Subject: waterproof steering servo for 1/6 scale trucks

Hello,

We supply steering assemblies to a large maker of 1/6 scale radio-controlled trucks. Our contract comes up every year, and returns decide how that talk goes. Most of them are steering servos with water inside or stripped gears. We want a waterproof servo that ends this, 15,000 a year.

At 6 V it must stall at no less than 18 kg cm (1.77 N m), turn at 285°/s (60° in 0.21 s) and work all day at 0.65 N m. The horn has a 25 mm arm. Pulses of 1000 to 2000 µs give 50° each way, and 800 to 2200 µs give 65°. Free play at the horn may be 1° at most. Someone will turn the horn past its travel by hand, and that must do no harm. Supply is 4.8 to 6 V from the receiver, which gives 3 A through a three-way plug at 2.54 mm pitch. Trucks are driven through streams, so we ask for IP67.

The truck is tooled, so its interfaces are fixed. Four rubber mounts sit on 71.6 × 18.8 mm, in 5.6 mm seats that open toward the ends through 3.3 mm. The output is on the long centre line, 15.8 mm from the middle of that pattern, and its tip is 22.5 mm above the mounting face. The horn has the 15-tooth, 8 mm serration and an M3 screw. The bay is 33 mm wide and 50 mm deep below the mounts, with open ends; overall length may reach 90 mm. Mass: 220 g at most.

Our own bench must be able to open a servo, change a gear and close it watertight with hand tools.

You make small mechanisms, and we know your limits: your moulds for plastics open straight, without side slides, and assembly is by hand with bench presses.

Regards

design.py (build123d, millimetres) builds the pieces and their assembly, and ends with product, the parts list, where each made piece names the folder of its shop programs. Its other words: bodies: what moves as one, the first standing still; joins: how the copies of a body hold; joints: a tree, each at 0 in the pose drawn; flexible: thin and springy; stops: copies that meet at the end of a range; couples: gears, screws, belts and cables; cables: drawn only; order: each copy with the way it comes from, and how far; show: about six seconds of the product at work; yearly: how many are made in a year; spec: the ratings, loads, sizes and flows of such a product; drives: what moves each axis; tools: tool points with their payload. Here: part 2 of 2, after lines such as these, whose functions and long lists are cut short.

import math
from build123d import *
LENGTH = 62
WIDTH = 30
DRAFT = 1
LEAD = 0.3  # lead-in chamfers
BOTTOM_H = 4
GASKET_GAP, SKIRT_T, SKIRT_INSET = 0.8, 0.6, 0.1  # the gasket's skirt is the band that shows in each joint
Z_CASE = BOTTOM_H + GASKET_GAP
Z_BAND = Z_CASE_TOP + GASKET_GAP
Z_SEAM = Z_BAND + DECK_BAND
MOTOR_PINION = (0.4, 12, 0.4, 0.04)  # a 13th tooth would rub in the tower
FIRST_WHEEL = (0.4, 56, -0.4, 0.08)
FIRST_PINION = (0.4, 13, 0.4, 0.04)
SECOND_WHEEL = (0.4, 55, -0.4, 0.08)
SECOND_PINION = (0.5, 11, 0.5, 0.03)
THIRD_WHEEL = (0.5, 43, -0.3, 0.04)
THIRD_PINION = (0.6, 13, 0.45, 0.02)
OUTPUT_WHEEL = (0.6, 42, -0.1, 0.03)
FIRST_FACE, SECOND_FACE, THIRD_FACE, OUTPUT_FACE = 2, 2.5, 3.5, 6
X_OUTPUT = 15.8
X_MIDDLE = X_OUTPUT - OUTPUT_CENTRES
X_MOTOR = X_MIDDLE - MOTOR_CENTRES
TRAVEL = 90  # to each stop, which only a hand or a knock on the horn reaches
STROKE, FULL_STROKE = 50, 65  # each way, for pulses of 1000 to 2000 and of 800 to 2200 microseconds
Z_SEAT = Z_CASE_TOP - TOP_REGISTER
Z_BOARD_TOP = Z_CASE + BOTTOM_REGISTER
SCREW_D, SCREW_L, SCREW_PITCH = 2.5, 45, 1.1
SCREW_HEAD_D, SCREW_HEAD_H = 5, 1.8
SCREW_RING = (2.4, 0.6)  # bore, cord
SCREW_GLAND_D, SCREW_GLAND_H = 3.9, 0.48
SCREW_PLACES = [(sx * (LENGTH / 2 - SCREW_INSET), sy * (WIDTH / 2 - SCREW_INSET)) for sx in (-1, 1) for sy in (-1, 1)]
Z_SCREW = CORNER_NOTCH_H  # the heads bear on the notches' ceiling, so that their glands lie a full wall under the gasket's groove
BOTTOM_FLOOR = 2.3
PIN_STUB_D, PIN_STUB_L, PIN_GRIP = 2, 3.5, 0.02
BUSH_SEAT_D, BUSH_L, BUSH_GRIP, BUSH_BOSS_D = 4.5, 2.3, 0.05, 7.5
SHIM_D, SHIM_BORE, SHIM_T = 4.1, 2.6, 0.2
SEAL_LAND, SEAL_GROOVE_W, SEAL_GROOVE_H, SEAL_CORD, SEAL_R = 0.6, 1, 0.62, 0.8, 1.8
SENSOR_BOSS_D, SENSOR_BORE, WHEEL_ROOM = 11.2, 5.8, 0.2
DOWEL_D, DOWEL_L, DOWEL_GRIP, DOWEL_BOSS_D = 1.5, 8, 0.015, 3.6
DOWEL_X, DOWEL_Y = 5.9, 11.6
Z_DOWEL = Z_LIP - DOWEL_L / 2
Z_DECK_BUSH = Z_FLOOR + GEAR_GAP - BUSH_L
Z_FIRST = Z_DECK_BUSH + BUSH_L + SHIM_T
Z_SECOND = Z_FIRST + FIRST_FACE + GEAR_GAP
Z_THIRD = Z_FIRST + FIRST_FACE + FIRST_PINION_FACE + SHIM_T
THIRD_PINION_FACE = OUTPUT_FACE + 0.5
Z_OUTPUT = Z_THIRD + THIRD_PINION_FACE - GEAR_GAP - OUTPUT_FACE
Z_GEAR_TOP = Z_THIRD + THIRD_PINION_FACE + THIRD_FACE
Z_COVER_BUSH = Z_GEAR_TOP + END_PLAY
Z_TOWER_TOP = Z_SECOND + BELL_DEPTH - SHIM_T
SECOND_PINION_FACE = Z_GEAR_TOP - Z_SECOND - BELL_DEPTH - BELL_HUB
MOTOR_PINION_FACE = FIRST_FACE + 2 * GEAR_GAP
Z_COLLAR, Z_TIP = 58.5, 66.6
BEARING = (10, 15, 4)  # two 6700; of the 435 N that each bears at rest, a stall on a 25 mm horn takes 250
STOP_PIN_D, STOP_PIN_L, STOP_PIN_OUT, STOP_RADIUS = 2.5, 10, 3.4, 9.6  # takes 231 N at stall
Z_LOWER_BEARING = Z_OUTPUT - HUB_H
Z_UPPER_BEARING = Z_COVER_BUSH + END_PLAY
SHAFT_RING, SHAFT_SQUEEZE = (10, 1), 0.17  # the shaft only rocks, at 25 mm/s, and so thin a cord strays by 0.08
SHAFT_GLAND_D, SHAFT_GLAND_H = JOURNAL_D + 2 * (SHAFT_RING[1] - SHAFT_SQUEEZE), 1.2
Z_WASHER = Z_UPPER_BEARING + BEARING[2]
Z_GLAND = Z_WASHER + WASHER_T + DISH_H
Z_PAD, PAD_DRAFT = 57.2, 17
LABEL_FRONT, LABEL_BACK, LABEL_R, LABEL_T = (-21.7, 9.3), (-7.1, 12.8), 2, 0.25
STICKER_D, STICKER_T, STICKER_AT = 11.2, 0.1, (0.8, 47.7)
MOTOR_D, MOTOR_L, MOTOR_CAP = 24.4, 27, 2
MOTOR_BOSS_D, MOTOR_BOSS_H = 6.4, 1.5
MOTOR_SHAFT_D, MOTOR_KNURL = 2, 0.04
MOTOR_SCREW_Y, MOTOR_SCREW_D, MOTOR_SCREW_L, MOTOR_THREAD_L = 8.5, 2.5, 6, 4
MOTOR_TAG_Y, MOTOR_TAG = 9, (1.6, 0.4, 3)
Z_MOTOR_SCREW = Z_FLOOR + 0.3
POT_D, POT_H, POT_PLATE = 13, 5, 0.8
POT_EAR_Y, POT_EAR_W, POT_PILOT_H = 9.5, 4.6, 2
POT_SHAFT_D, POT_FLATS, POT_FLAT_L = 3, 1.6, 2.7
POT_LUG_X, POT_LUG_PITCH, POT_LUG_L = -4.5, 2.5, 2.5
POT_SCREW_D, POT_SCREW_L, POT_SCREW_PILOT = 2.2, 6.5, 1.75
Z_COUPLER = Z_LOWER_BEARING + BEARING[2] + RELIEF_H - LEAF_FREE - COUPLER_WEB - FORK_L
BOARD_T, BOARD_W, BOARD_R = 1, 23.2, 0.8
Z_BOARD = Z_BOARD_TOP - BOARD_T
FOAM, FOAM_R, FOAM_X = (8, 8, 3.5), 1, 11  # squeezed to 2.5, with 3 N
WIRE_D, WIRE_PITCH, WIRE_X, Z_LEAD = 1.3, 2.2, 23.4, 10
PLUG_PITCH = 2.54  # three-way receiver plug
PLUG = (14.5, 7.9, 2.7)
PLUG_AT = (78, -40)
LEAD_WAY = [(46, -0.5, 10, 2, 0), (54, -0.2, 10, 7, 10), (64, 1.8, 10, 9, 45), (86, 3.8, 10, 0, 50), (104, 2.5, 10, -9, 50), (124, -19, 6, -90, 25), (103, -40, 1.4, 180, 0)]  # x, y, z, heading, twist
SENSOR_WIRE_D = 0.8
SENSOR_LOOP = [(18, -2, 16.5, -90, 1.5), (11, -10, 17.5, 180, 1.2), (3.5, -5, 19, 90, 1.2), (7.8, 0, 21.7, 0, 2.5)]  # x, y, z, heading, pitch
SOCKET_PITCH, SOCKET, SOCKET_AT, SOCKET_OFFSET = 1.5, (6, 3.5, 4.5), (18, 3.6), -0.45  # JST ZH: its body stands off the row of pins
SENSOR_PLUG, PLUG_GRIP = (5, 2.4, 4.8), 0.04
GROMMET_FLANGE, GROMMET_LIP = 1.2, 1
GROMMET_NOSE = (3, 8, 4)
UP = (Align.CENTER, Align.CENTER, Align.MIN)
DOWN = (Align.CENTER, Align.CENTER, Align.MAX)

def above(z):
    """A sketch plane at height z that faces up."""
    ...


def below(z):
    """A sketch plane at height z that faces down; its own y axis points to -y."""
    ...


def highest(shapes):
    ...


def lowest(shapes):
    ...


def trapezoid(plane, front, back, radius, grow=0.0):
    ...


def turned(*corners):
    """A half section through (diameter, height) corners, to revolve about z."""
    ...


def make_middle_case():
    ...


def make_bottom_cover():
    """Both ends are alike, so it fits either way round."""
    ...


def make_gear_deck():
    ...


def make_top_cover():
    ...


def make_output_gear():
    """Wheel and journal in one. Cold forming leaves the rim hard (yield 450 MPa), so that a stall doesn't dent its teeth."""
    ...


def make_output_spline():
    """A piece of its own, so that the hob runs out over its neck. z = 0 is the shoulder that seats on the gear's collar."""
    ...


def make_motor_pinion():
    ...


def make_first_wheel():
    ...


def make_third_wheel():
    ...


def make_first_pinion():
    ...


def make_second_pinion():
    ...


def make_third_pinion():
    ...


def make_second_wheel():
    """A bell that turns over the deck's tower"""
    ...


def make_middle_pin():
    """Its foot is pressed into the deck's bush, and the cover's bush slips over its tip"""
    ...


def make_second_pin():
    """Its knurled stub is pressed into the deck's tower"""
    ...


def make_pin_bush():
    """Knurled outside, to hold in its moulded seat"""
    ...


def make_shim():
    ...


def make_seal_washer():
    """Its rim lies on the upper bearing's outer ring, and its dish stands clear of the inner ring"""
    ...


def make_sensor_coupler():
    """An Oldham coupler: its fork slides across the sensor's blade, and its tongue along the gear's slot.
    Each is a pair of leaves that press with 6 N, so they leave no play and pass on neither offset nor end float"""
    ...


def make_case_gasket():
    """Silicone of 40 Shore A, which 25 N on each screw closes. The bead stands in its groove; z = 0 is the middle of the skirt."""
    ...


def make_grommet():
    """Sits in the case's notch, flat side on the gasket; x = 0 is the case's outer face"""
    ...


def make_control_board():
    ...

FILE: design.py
def make_foam_pad():
    with BuildPart() as pad:
        with BuildSketch():
            RectangleRounded(*FOAM[:2], FOAM_R)
        extrude(amount=FOAM[2])
    return pad.part


def make_name_label():
    with BuildPart() as label:
        extrude(trapezoid(above(0), LABEL_FRONT, LABEL_BACK, LABEL_R), LABEL_T)
    return label.part


def make_sticker():
    with BuildPart() as sticker:
        Cylinder(STICKER_D / 2, STICKER_T, align=UP)
    return sticker.part


def make_motor():
    """Can, end cap, tags and tapped face; the armature's mass is counted with the can"""
    with BuildPart() as motor:
        Cylinder(MOTOR_D / 2, MOTOR_L - MOTOR_CAP, align=DOWN)
        fillet(highest(motor.edges()), 0.9)
        Cylinder(MOTOR_D / 2 - 0.5, MOTOR_L, align=DOWN)  # end cap
        with Locations((0, 0, MOTOR_BOSS_H)):
            Cylinder(MOTOR_BOSS_D / 2, MOTOR_L + 2 * MOTOR_BOSS_H, align=DOWN)  # bearing bosses
            chamfer(highest(motor.edges()) + lowest(motor.edges()), LEAD)
            Cylinder(MOTOR_SHAFT_D / 2 + 0.02, MOTOR_L + MOTOR_BOSS_H, align=DOWN, mode=Mode.SUBTRACT)
        with GridLocations(0, 2 * MOTOR_SCREW_Y, 1, 2):
            Cylinder(MOTOR_SCREW_D / 2, MOTOR_THREAD_L, align=DOWN, mode=Mode.SUBTRACT)
        with Locations((0, MOTOR_TAG_Y, -MOTOR_L), (0, -MOTOR_TAG_Y, -MOTOR_L)):
            Box(*MOTOR_TAG, align=DOWN)
    return motor.part


def make_motor_shaft():
    with BuildPart() as shaft:
        with Locations((0, 0, Z_SECOND - Z_SEAT)):
            Cylinder(MOTOR_SHAFT_D / 2, MOTOR_L + Z_SECOND - Z_SEAT - 0.1, align=DOWN)
            Cylinder((MOTOR_SHAFT_D + MOTOR_KNURL) / 2, MOTOR_PINION_FACE, align=DOWN)  # knurled end
        chamfer(highest(shaft.edges()), 0.2)
    return shaft.part


def make_potentiometer():
    with BuildPart() as pot:
        Cylinder(POT_D / 2, POT_PLATE + POT_H, align=DOWN)
        fillet(lowest(pot.edges()), 0.5)
        with BuildSketch():
            SlotOverall(2 * POT_EAR_Y + POT_EAR_W, POT_EAR_W, rotation=90)
            with GridLocations(0, 2 * POT_EAR_Y, 1, 2):
                Circle(POT_SCREW_D / 2 + 0.1, mode=Mode.SUBTRACT)
        extrude(amount=-POT_PLATE)
        Cylinder(SENSOR_BORE / 2 - 0.05, POT_PILOT_H, align=UP)
        chamfer(highest(pot.edges()), LEAD)
        with Locations((0, 0, POT_PILOT_H)):
            Cylinder(POT_SHAFT_D / 2 + 0.02, POT_PILOT_H + POT_H, align=DOWN, mode=Mode.SUBTRACT)
        with Locations(*[(POT_LUG_X, k * POT_LUG_PITCH, -POT_PLATE - POT_H) for k in (-1, 0, 1)]):
            Box(0.4, 1.2, POT_LUG_L, align=DOWN)
    return pot.part


def make_potentiometer_shaft():
    with BuildPart() as shaft:
        with Locations((0, 0, Z_COUPLER - Z_SEAT)):
            Cylinder(POT_SHAFT_D / 2, Z_COUPLER - Z_SEAT + POT_H - 0.1, align=DOWN)
        with BuildSketch(above(Z_COUPLER - Z_SEAT)):
            Circle(POT_SHAFT_D / 2)
            Rectangle(POT_FLATS, 2 * POT_SHAFT_D, mode=Mode.INTERSECT)
        extrude(amount=POT_FLAT_L)
        chamfer(highest(shaft.edges()), 0.2)
    return shaft.part


def bearing_ring(outer):
    """The outer ring is drawn with its seals and its row of balls, which run in the inner ring's race"""
    bore, outside, width = BEARING
    land, section = 0.6, (outside - bore) / 2
    with BuildPart() as ring:
        if outer:
            shield, race = bore + 2 * land + 0.1, outside - 2 * land
            revolve(turned((outside, 0), (outside, width), (race, width), (race, width - 0.2), (shield, width - 0.2), (shield, 0.2), (race, 0.2), (race, 0)), Axis.Z)
        else:
            revolve(turned((bore, 0), (bore + 2 * land, 0), (bore + 2 * land, width), (bore, width)), Axis.Z)
        chamfer(ring.edges().filter_by(GeomType.CIRCLE).group_by(SortBy.RADIUS)[-1 if outer else 0], 0.1)
        with Locations((0, 0, width / 2)):
            Torus((bore + section) / 2, section / 2 - land + (0.23 if outer else 0.25), mode=Mode.ADD if outer else Mode.SUBTRACT)
    return ring.part


def o_ring(bore, cord):
    with BuildPart() as ring:
        Torus((bore + cord) / 2, cord / 2)
    return ring.part


def make_cover_seal():
    """An O-ring as it lies in the deck's groove."""
    inset = SEAL_LAND + SEAL_GROOVE_W / 2
    with BuildPart() as seal:
        with BuildSketch(Plane.YZ):
            with Locations((WIDTH / 2 - inset, 0)):
                Circle(SEAL_CORD / 2)
        x, y = LENGTH / 2 - inset, WIDTH / 2 - inset
        with BuildLine():
            FilletPolyline((0, y), (x, y), (x, -y), (0, -y), radius=SEAL_R)
        sweep()
        mirror(about=Plane.YZ)
    return seal.part


def pan_screw(d, length, head_d, head_h, point):
    with BuildPart() as screw:
        Cylinder(head_d / 2, head_h, align=UP)
        fillet(highest(screw.edges()), 0.55 * head_h)
        Cylinder(d / 2, length, align=DOWN)
        chamfer(lowest(screw.edges()), point)
        with BuildSketch(below(head_h)):  # cross recess
            Rectangle(0.55 * head_d, 0.14 * head_d)
            Rectangle(0.14 * head_d, 0.55 * head_d)
        extrude(amount=0.6 * head_h, mode=Mode.SUBTRACT)
    return screw.part


def dowel_pin(d, length):
    with BuildPart() as pin:
        Cylinder(d / 2, length, align=UP)
        chamfer(pin.edges().filter_by(GeomType.CIRCLE), d / 10)
    return pin.part


def make_sensor_socket():
    with BuildPart() as socket:
        with Locations((0, SOCKET_OFFSET)):
            Box(*SOCKET, align=UP)
        with Locations((0, SOCKET_OFFSET, 1)):
            Box(SENSOR_PLUG[0] - PLUG_GRIP, *SENSOR_PLUG[1:], align=UP, mode=Mode.SUBTRACT)
            with Locations((0, SOCKET[1] / 2)):
                Box(1.2, 2, SOCKET[2], align=UP, mode=Mode.SUBTRACT)  # keyway
        with GridLocations(SOCKET_PITCH, 0, 3, 1):
            Cylinder(0.25, BOARD_T + 1, align=DOWN)
    return socket.part


def make_sensor_plug():
    with BuildPart() as plug:
        Box(*SENSOR_PLUG, align=UP)
        with Locations((0, SENSOR_PLUG[1] / 2)):
            Box(1, 1, SENSOR_PLUG[2], align=UP)  # key
        with Locations(*[(k * SOCKET_PITCH, 0, SENSOR_PLUG[2]) for k in (-1, 0, 1)]):
            Cylinder(SENSOR_WIRE_D / 2 + 0.05, 1.5, align=DOWN, mode=Mode.SUBTRACT)
    return plug.part


def make_receiver_plug():
    """The wires enter at x = 0; two bevelled edges key it."""
    length, width, height = PLUG
    with BuildPart() as plug:
        Box(length, width, height, align=(Align.MAX, Align.CENTER, Align.MIN))
        chamfer(highest(plug.edges().filter_by(Axis.X)), 0.6)
        for k in (-1, 0, 1):
            with Locations((0, k * PLUG_PITCH, height / 2)):
                Box(6, 1.6, 1.6, mode=Mode.SUBTRACT)
            with Locations((-length, k * PLUG_PITCH, height / 2)):
                Box(12, 0.9, 0.9, mode=Mode.SUBTRACT)
    return plug.part


def half_tooth(gear):
    """Turns a gap into the place of a tooth, so that the gear meshes."""
    return Rot(0, 0, 180 / gear[1])


def waypoint(at, heading, aside, twist=0):
    """Place and direction of a wire that runs level, aside of the middle of its ribbon."""
    along, across = Vector(1, 0).rotate(Axis.Z, heading), Vector(0, 1).rotate(Axis.X, twist).rotate(Axis.Z, heading)
    return list(Vector(at) + across * aside), list(along)


def lead_wire(k, finish):
    """One core of the lead (k: -1 ground, 0 supply, 1 pulse), from its hole in the board through the grommet to the plug."""
    rise, out = Z_LEAD - Z_BOARD_TOP, LENGTH / 2 + GROMMET_FLANGE + GROMMET_NOSE[0]
    way = [
        ([WIRE_X, k * PLUG_PITCH, Z_BOARD_TOP], [0, 0, 1]),
        ([WIRE_X + rise, k * WIRE_PITCH, Z_LEAD], [1, 0, 0]),
        ([out, k * WIRE_PITCH, Z_LEAD], [1, 0, 0]),
    ]
    way += [waypoint((x, y, z), heading, k * WIRE_D, twist) for x, y, z, heading, twist in LEAD_WAY]
    way.append(([PLUG_AT[0], PLUG_AT[1] - k * PLUG_PITCH, PLUG[2] / 2], [-1, 0, 0]))
    return {"d": WIRE_D, "finish": finish, "through": [["case", at, heading] for at, heading in way]}


def sensor_wire(k, finish):
    """One wire from the sensor's plug to its lug on the potentiometer, with a loop that lets the board be plugged outside the case."""
    way = [([SOCKET_AT[0] + k * SOCKET_PITCH, SOCKET_AT[1] + SOCKET_OFFSET, Z_BOARD_TOP + 1 + SENSOR_PLUG[2]], [0, 0, 1])]
    way += [waypoint((x, y, z), heading, k * pitch) for x, y, z, heading, pitch in SENSOR_LOOP]
    way.append(([X_OUTPUT + POT_LUG_X, k * POT_LUG_PITCH, Z_SEAT - POT_PLATE - POT_H - POT_LUG_L], [0, 0, 1]))
    return {"d": SENSOR_WIRE_D, "finish": finish, "through": [["case", at, heading] for at, heading in way]}


def hinge(name, x, z, **more):
    return {"name": name, "type": "hinge", "on": "case", "moves": name, "at": [x, 0, z], "axis": [0, 0, 1], **more}


def copies(name, count):
    return [f"{name}-{k + 1}" for k in range(count)]


def from_above(*names, travel=30):
    return {"put": list(names), "from": [0, 0, 1], "travel": travel}


def from_below(*names, travel=30):
    return {"put": list(names), "from": [0, 0, -1], "travel": travel}


OVER = Rot(180, 0, 0)

if __name__ == "__main__":
    bush, shim, gasket = make_pin_bush(), make_shim(), make_case_gasket()
    case_screw = pan_screw(SCREW_D, SCREW_L, SCREW_HEAD_D, SCREW_HEAD_H, 0.4)
    motor_screw = pan_screw(MOTOR_SCREW_D, MOTOR_SCREW_L, 5, 2.1, 0.3)
    sensor_screw = pan_screw(POT_SCREW_D, POT_SCREW_L, 4.2, 1.8, 0.6)
    screw_ring = o_ring(*SCREW_RING)
    assembly = Compound(children=[
        make_bottom_cover(),  # Bottom cover-1
        Pos(0, 0, Z_CASE) * make_middle_case(),  # Middle case-1
        make_gear_deck(),  # Gear deck-1
        make_top_cover(),  # Top cover-1
        Pos(0, 0, BOTTOM_H + GASKET_GAP / 2) * gasket,  # Case gasket-1
        Pos(0, 0, Z_BAND - GASKET_GAP / 2) * OVER * gasket,  # Case gasket-2
        Pos(DOWEL_X, DOWEL_Y, Z_DOWEL) * dowel_pin(DOWEL_D, DOWEL_L),  # Dowel-1
        Pos(0, 0, Z_SEAM - SEAL_GROOVE_H / 2) * make_cover_seal(),  # Cover seal-1
        *[Pos(x, y, Z_SCREW) * OVER * case_screw for x, y in SCREW_PLACES],  # Case screw
        *[Pos(x, y, Z_SCREW + SCREW_GLAND_H / 2) * screw_ring for x, y in SCREW_PLACES],  # Screw O-ring
        Pos(0, 0, Z_PAD) * make_name_label(),  # Name label-1
        Pos(0, -WIDTH / 2, Z_SEAM) * Rot(90 - DRAFT, 0, 0) * Pos(STICKER_AT[0], STICKER_AT[1] - Z_SEAM) * make_sticker(),  # Sticker-1
        Pos(X_MOTOR, 0, Z_SEAT) * make_motor(),  # Motor-1
        Pos(X_MOTOR, 0, Z_SEAT) * make_motor_shaft(),  # Motor shaft-1
        *[Pos(X_MOTOR, side * MOTOR_SCREW_Y, Z_MOTOR_SCREW) * motor_screw for side in (-1, 1)],  # Motor screw
        Pos(X_MOTOR, 0, Z_SECOND) * OVER * make_motor_pinion(),  # Motor pinion-1
        Pos(X_MIDDLE, 0, Z_FIRST) * half_tooth(FIRST_WHEEL) * make_first_wheel(),  # First wheel-1
        Pos(X_MIDDLE, 0, Z_THIRD - SHIM_T) * OVER * make_first_pinion(),  # First pinion-1
        Pos(X_MOTOR, 0, Z_SECOND) * make_second_wheel(),  # Second wheel-1
        Pos(X_MOTOR, 0, Z_GEAR_TOP) * OVER * make_second_pinion(),  # Second pinion-1
        Pos(X_MIDDLE, 0, Z_GEAR_TOP) * OVER * make_third_wheel(),  # Third wheel-1
        Pos(X_MIDDLE, 0, Z_THIRD) * half_tooth(THIRD_PINION) * make_third_pinion(),  # Third pinion-1
        Pos(X_MIDDLE, 0, Z_DECK_BUSH) * make_middle_pin(),  # Middle pin-1
        Pos(X_MOTOR, 0, Z_TOWER_TOP - PIN_STUB_L) * make_second_pin(),  # Second pin-1
        Pos(X_MIDDLE, 0, Z_DECK_BUSH) * bush,  # Pin bush-1
        *[Pos(x, 0, Z_COVER_BUSH + BUSH_L) * OVER * bush for x in (X_MIDDLE, X_MOTOR)],  # Pin bush
        *[Pos(x, 0, z) * shim for x, z in ((X_MIDDLE, Z_FIRST - SHIM_T), (X_MOTOR, Z_TOWER_TOP), (X_MIDDLE, Z_THIRD - SHIM_T))],  # Shim
        Pos(X_OUTPUT, 0, Z_LOWER_BEARING) * make_output_gear(),  # Output gear-1
        Pos(X_OUTPUT, 0, Z_COLLAR) * make_output_spline(),  # Output spline-1
        Pos(X_OUTPUT + STOP_RADIUS, 0, Z_OUTPUT + OUTPUT_FACE + STOP_PIN_OUT - STOP_PIN_L) * dowel_pin(STOP_PIN_D, STOP_PIN_L),  # Stop pin-1
        Pos(X_OUTPUT, 0, Z_LOWER_BEARING) * bearing_ring(False),  # Lower bearing inner ring-1
        Pos(X_OUTPUT, 0, Z_LOWER_BEARING) * bearing_ring(True),  # Lower bearing outer ring-1
        Pos(X_OUTPUT, 0, Z_UPPER_BEARING) * bearing_ring(False),  # Upper bearing inner ring-1
        Pos(X_OUTPUT, 0, Z_UPPER_BEARING) * bearing_ring(True),  # Upper bearing outer ring-1
        Pos(X_OUTPUT, 0, Z_WASHER) * make_seal_washer(),  # Seal washer-1
        Pos(X_OUTPUT, 0, Z_GLAND + SHAFT_GLAND_H / 2) * o_ring(*SHAFT_RING),  # Shaft O-ring-1
        Pos(X_OUTPUT, 0, Z_COUPLER) * make_sensor_coupler(),  # Sensor coupler-1
        Pos(X_OUTPUT, 0, Z_SEAT) * make_potentiometer(),  # Potentiometer-1
        Pos(X_OUTPUT, 0, Z_SEAT) * make_potentiometer_shaft(),  # Potentiometer shaft-1
        *[Pos(X_OUTPUT, side * POT_EAR_Y, Z_SEAT - POT_PLATE) * OVER * sensor_screw for side in (-1, 1)],  # Sensor screw
        Pos(0, 0, Z_BOARD) * make_control_board(),  # Control board-1
        Pos(*SOCKET_AT, Z_BOARD_TOP) * make_sensor_socket(),  # Sensor socket-1
        Pos(*SOCKET_AT, Z_BOARD_TOP + 1) * Pos(0, SOCKET_OFFSET) * make_sensor_plug(),  # Sensor plug-1
        Pos(FOAM_X, 0, BOTTOM_FLOOR) * make_foam_pad(),  # Foam pad-1
        Pos(LENGTH / 2, 0, Z_CASE) * make_grommet(),  # Grommet-1
        Pos(*PLUG_AT, 0) * make_receiver_plug(),  # Receiver plug-1
    ])

NYLON = {"material": "PA6-GF30", "finish": "#2b2b2d plastic"}
BRASS = {"material": "brass C360", "finish": "brass"}
GEAR_STEEL = {"material": "alloy steel 42CrMo4", "finish": "steel"}
PIN_STEEL = {"material": "bearing steel 100Cr6", "finish": "ground steel"}
NITRILE = {"material": "rubber NBR", "finish": "black rubber"}
MOTOR = {"bought": "brushed DC motor 24.4 x 27, 6 V, 13100 rpm, stall 12 mN m at 3 A, knurled 2 mm shaft", "material": "steel"}
POT = {"bought": "servo potentiometer 13 mm, 5k linear, 220 degrees, flatted 3 mm shaft"}
BALL_BEARING = {"bought": "sealed ball bearing 6700-2RS 10 x 15 x 4", "material": "bearing steel", "finish": "steel"}
MESHES = [
    ("third gear", "output", OUTPUT_WHEEL, THIRD_PINION, "Third pinion-1", "Output gear-1"),
    ("second gear", "third gear", THIRD_WHEEL, SECOND_PINION, "Second pinion-1", "Third wheel-1"),
    ("first gear", "second gear", SECOND_WHEEL, FIRST_PINION, "First pinion-1", "Second wheel-1"),
    ("rotor", "first gear", FIRST_WHEEL, MOTOR_PINION, "Motor pinion-1", "First wheel-1"),
]

product = {
    "name": "Large-scale waterproof servo",
    "yearly": 15000,
    "pieces": {
        "Top cover": {"folder": "top_cover", **NYLON},
        "Gear deck": {"folder": "gear_deck", **NYLON},
        "Bottom cover": {"folder": "bottom_cover", **NYLON},
        "Middle case": {"folder": "middle_case", "material": "aluminium 6063-T6", "finish": "silver anodised aluminium"},
        "Output gear": {"folder": "output_gear", "material": "brass C260", "finish": "brass"},
        "Output spline": {"folder": "output_spline", **BRASS},
        "Motor pinion": {"folder": "motor_pinion", **BRASS},
        "First wheel": {"folder": "first_wheel", **BRASS},
        "Second wheel": {"folder": "second_wheel", **BRASS},
        "Third wheel": {"folder": "third_wheel", **GEAR_STEEL},
        "First pinion": {"folder": "first_pinion", **GEAR_STEEL},
        "Second pinion": {"folder": "second_pinion", **GEAR_STEEL},
        "Third pinion": {"folder": "third_pinion", **GEAR_STEEL},
        "Middle pin": {"folder": "middle_pin", **PIN_STEEL},
        "Second pin": {"folder": "second_pin", **PIN_STEEL},
        "Pin bush": {"folder": "pin_bush", **BRASS},
        "Shim": {"folder": "shim", "material": "stainless spring steel 301", "finish": "stainless steel"},
        "Seal washer": {"folder": "seal_washer", "material": "stainless steel 304", "finish": "stainless steel"},
        "Sensor coupler": {"folder": "sensor_coupler", "material": "acetal (POM)", "finish": "white plastic", "flexible": True},
        "Case gasket": {"folder": "case_gasket", "material": "silicone", "finish": "black rubber"},
        "Grommet": {"folder": "grommet", **NITRILE},
        "Foam pad": {"folder": "foam_pad", "material": "foam", "finish": "dark grey foam"},
        "Name label": {"folder": "name_label", "material": "PC", "finish": "#3a3a3c plastic"},
        "Sticker": {"folder": "sticker", "material": "PET", "finish": "white plastic"},
        "Control board": {"folder": "control_board", "material": "FR4", "finish": "green"},
        "Motor": {**MOTOR, "finish": "zinc steel", "grams": 46, "threads": [
            {"male": False, "d": MOTOR_SCREW_D, "pitch": 0.45, "from": [0, side * MOTOR_SCREW_Y, 0], "to": [0, side * MOTOR_SCREW_Y, -MOTOR_THREAD_L]} for side in (-1, 1)]},
        "Motor shaft": {**MOTOR, "finish": "steel", "grams": 0.8},
        "Potentiometer": {**POT, "material": "zinc steel", "finish": "zinc steel", "grams": 2.8},
        "Potentiometer shaft": {**POT, "material": "brass", "finish": "brass", "grams": 0.6},
        "Lower bearing inner ring": {**BALL_BEARING, "grams": 0.6},
        "Lower bearing outer ring": {**BALL_BEARING, "grams": 1.3},
        "Upper bearing inner ring": {**BALL_BEARING, "grams": 0.6},
        "Upper bearing outer ring": {**BALL_BEARING, "grams": 1.3},
        "Stop pin": {"bought": "hardened dowel pin 2.5 m6 x 10, steel, ISO 8734", "material": "hardened steel, 60 HRC", "finish": "ground steel", "grams": 0.39},
        "Dowel": {"bought": "ISO2338 1.5x8"},
        "Case screw": {"bought": "thread-forming pan head screw for plastics 2.5 x 45, stainless A2", "material": "stainless steel 304", "finish": "stainless steel", "grams": 1.7,
                       "threads": [{"male": True, "d": SCREW_D, "pitch": -SCREW_PITCH, "from": [0, 0, 12 - SCREW_L], "to": [0, 0, -SCREW_L]}]},
        "Motor screw": {"bought": "ISO7045 M2.5x6"},  # with a locking patch on its thread
        "Sensor screw": {"bought": "TAPPING 2.2x6.5"},
        "Shaft O-ring": {"bought": "ORING 10x1", **NITRILE},
        "Screw O-ring": {"bought": "ORING 2.4x0.6", **NITRILE},
        "Cover seal": {"bought": "O-ring 54 x 0.8, silicone", "material": "silicone", "finish": "black rubber", "grams": 0.1},
        "Sensor socket": {"bought": "JST ZH header B3B-ZR, 3 pins, 1 A", "material": "PA66", "finish": "white plastic", "grams": 0.1},
        "Sensor plug": {"bought": "JST ZH plug ZHR-3 with crimp contacts, 1 A", "material": "PA66", "finish": "white plastic", "grams": 0.1},
        "Receiver plug": {"bought": "servo plug, JR type, 3 contacts at 2.54 mm, for the 6 V DC 3 A supply and the pulse", "material": "PBT", "finish": "black plastic", "grams": 0.6},
    },
    "bodies": {
        "case": ["Middle case-1"],
        "output": ["Output gear-1", "Output spline-1", "Stop pin-1", "Lower bearing outer ring-1", "Upper bearing inner ring-1", "Sensor coupler-1", "Potentiometer shaft-1"],
        "third gear": ["Third wheel-1", "Third pinion-1"],
        "second gear": ["Second wheel-1", "Second pinion-1"],
        "first gear": ["First wheel-1", "First pinion-1"],
        "rotor": ["Motor shaft-1", "Motor pinion-1"],
    },
    "joins": [
        ["Motor pinion-1", "Motor shaft-1", "press"],  # this and the next four on knurls
        ["First wheel-1", "First pinion-1", "press"],
        ["Second wheel-1", "Second pinion-1", "press"],
        ["Third wheel-1", "Third pinion-1", "press"],
        ["Output spline-1", "Output gear-1", "press"],
        ["Stop pin-1", "Output gear-1", "press"],
        ["Sensor coupler-1", "Potentiometer shaft-1", "clamp"],  # this and the next by the coupler's sprung jaws, which slide at right angles
        ["Sensor coupler-1", "Output gear-1", "clamp"],
        ["Lower bearing inner ring-1", "Gear deck-1", "press"],  # this and the next on crush ribs
        ["Upper bearing outer ring-1", "Top cover-1", "press"],
        ["Second pin-1", "Gear deck-1", "press"],  # this and the bushes on knurls
        ["Pin bush-1", "Gear deck-1", "press"],
        ["Pin bush-2", "Top cover-1", "press"],
        ["Pin bush-3", "Top cover-1", "press"],
        ["Middle pin-1", "Pin bush-1", "press"],
        ["Dowel-1", "Gear deck-1", "press"],
        ["Motor-1", "Middle case-1", "glue"],  # heat-conducting silicone, 1 W/m K: 0.15 K/W from the can to the cradle
        ["Control board-1", "Motor-1", "solder"],
        ["Sensor socket-1", "Control board-1", "solder"],
        ["Sensor plug-1", "Sensor socket-1", "press"],  # held by its contacts and a friction lock, and pulled by hand
        ["Foam pad-1", "Control board-1", "glue"],
        ["Name label-1", "Top cover-1", "glue"],
        ["Sticker-1", "Top cover-1", "glue"],
    ],
    "joints": [
        hinge("output", X_OUTPUT, Z_UPPER_BEARING, range=[-TRAVEL, TRAVEL]),
        hinge("third gear", X_MIDDLE, Z_THIRD + THIRD_PINION_FACE / 2),
        hinge("second gear", X_MOTOR, Z_GEAR_TOP - SECOND_PINION_FACE),
        hinge("first gear", X_MIDDLE, Z_FIRST + FIRST_FACE),
        hinge("rotor", X_MOTOR, Z_SEAT),
    ],
    "stops": [{"joint": "output", "at": end, "between": ["Stop pin-1", "Top cover-1"]} for end in (-TRAVEL, TRAVEL)],
    "couples": [{"follows": fast, "drive": slow, "ratio": -big[1] / small[1], "between": [a, b]} for fast, slow, big, small, a, b in MESHES],
    # 12 mN m x 249, less 7% lost in lead and bridge, is 2.22 N m on fresh grease (teeth and pins pass 0.8) and 1.86 N m on old (0.67).
    # 13100 rpm gives 0.19 s for 60 degrees, and drag may bring that to 0.21 s.
    "drives": [{"joint": "output", "by": ["Motor-1", "Motor shaft-1"], "rated": 0.65, "peak": 1.86, "speed": 285, "brake": False}],

    # The load is no weight on the spline, but the stall pull of 18 kg cm at the end of a 25 mm horn, which isn't fitted
    "tools": [{"on": "Output spline-1", "at": [X_OUTPUT, 0, Z_TIP], "payload_kg": 7.2}],
    # Supply: 4.8 to 6 V from the receiver, 2.8 A at stall, on the red and black cores (22 AWG); the white core brings the pulse.
    # Logic rail: 3.3 V, 10 mA, from the board's regulator, for the controller and the potentiometer.
    # Motor: interlocked MOSFET bridge on the board (15 milliohms in all, 3 A copper, chopped at 2.9 A), its tags soldered into the board. Potentiometer: three wires to the controller's converter.
    # There is no brake and no stop button: the motor stops when supply or pulses stop, and the controller cuts back a lasting stall,
    # or the drive when its own temperature sensor passes 70 C.
    "cables": [
        lead_wire(-1, "black plastic"), lead_wire(0, "#e8281e plastic"), lead_wire(1, "white plastic"),
        sensor_wire(-1, "black plastic"), sensor_wire(0, "white plastic"), sensor_wire(1, "#e8281e plastic"),
    ],
    # Grease: lithium soap with MoS2, NLGI 2, 1.5 g in all, on both pins, the shims and every mesh; silicone grease on the shaft's O-ring.
    # Each compound gear's bore is sized with its reamer once more after the wheel is pressed on, and is filled with grease.
    "order": [
        {"put": ["Gear deck-1"]},
        from_above("Pin bush-1", "Second pin-1", "Dowel-1"),
        from_above("Middle pin-1"),
        {"group": "motor", "steps": [{"put": ["Motor-1", "Motor shaft-1"]}, from_above("Motor pinion-1")]},
        from_below("@motor"),
        from_above(*copies("Motor screw", 2)),
        from_below("Potentiometer-1", "Potentiometer shaft-1"),
        from_below(*copies("Sensor screw", 2)),
        from_above("Shim-1"),  # on greased pins
        {"group": "first gear", "steps": [{"put": ["First wheel-1"]}, from_above("First pinion-1")]},
        from_above("@first gear"),
        from_above("Shim-2", "Shim-3"),
        {"group": "second gear", "steps": [{"put": ["Second wheel-1"]}, from_above("Second pinion-1")]},
        from_above("@second gear"),
        from_above("Lower bearing inner ring-1", "Lower bearing outer ring-1"),  # pressed on its inner ring
        from_above("Sensor coupler-1"),
        {"group": "output gear", "steps": [{"put": ["Output gear-1"]}, from_above("Output spline-1", "Stop pin-1")]},  # a groove of the spline toward the pin
        from_above("@output gear"),
        {"group": "third gear", "steps": [{"put": ["Third wheel-1"]}, from_below("Third pinion-1")]},
        from_above("@third gear"),  # then all four meshes are greased
        from_above("Cover seal-1"),
        {"group": "top cover", "steps": [
            {"put": ["Top cover-1"]},
            from_below("Pin bush-2", "Pin bush-3", "Shaft O-ring-1"),  # the gland is packed with grease
            from_below("Seal washer-1"),
            from_below("Upper bearing inner ring-1", "Upper bearing outer ring-1"),  # pressed home on its outer ring
        ]},
        from_above("@top cover", travel=35),
        from_below("Case gasket-2", travel=40),
        from_below("Middle case-1", travel=40),  # with heat-conducting silicone spread in its cradle
        {"group": "board", "steps": [{"put": ["Control board-1"]}, from_above("Sensor socket-1"), from_above("Sensor plug-1"), from_below("Foam pad-1")]},
        from_below("@board", "Grommet-1"),  # together, with the lead threaded through the grommet and soldered to the board
        {"group": "bottom cover", "steps": [{"put": ["Bottom cover-1"]}, from_above("Case gasket-1")]},
        from_below("@bottom cover"),
        from_below(*copies("Screw O-ring", 4)),
        from_below(*copies("Case screw", 4), travel=55),
        from_above("Name label-1"),
        {"put": ["Sticker-1"], "from": [0, -1, 0], "travel": 10},
        from_above("Receiver plug-1"),  # its contacts are crimped to the lead and clicked in
    ],
    "show": [
        {"move": {"output": STROKE}, "seconds": 0.8},
        {"move": {"output": -STROKE}, "seconds": 1.3},
        {"move": {"output": FULL_STROKE}, "seconds": 1.4},
        {"move": {"output": -FULL_STROKE}, "seconds": 1.6},
        {"move": {"output": 0}, "seconds": 0.9},
    ],
    "spec": {
        "grams": 188,
        "volts": 6,
        "watts": 17,  # at stall
        "ip": 67,
        "loads": [{"joint": "output", "newton_metres": 2.22}],  # stall on fresh grease
    },
}
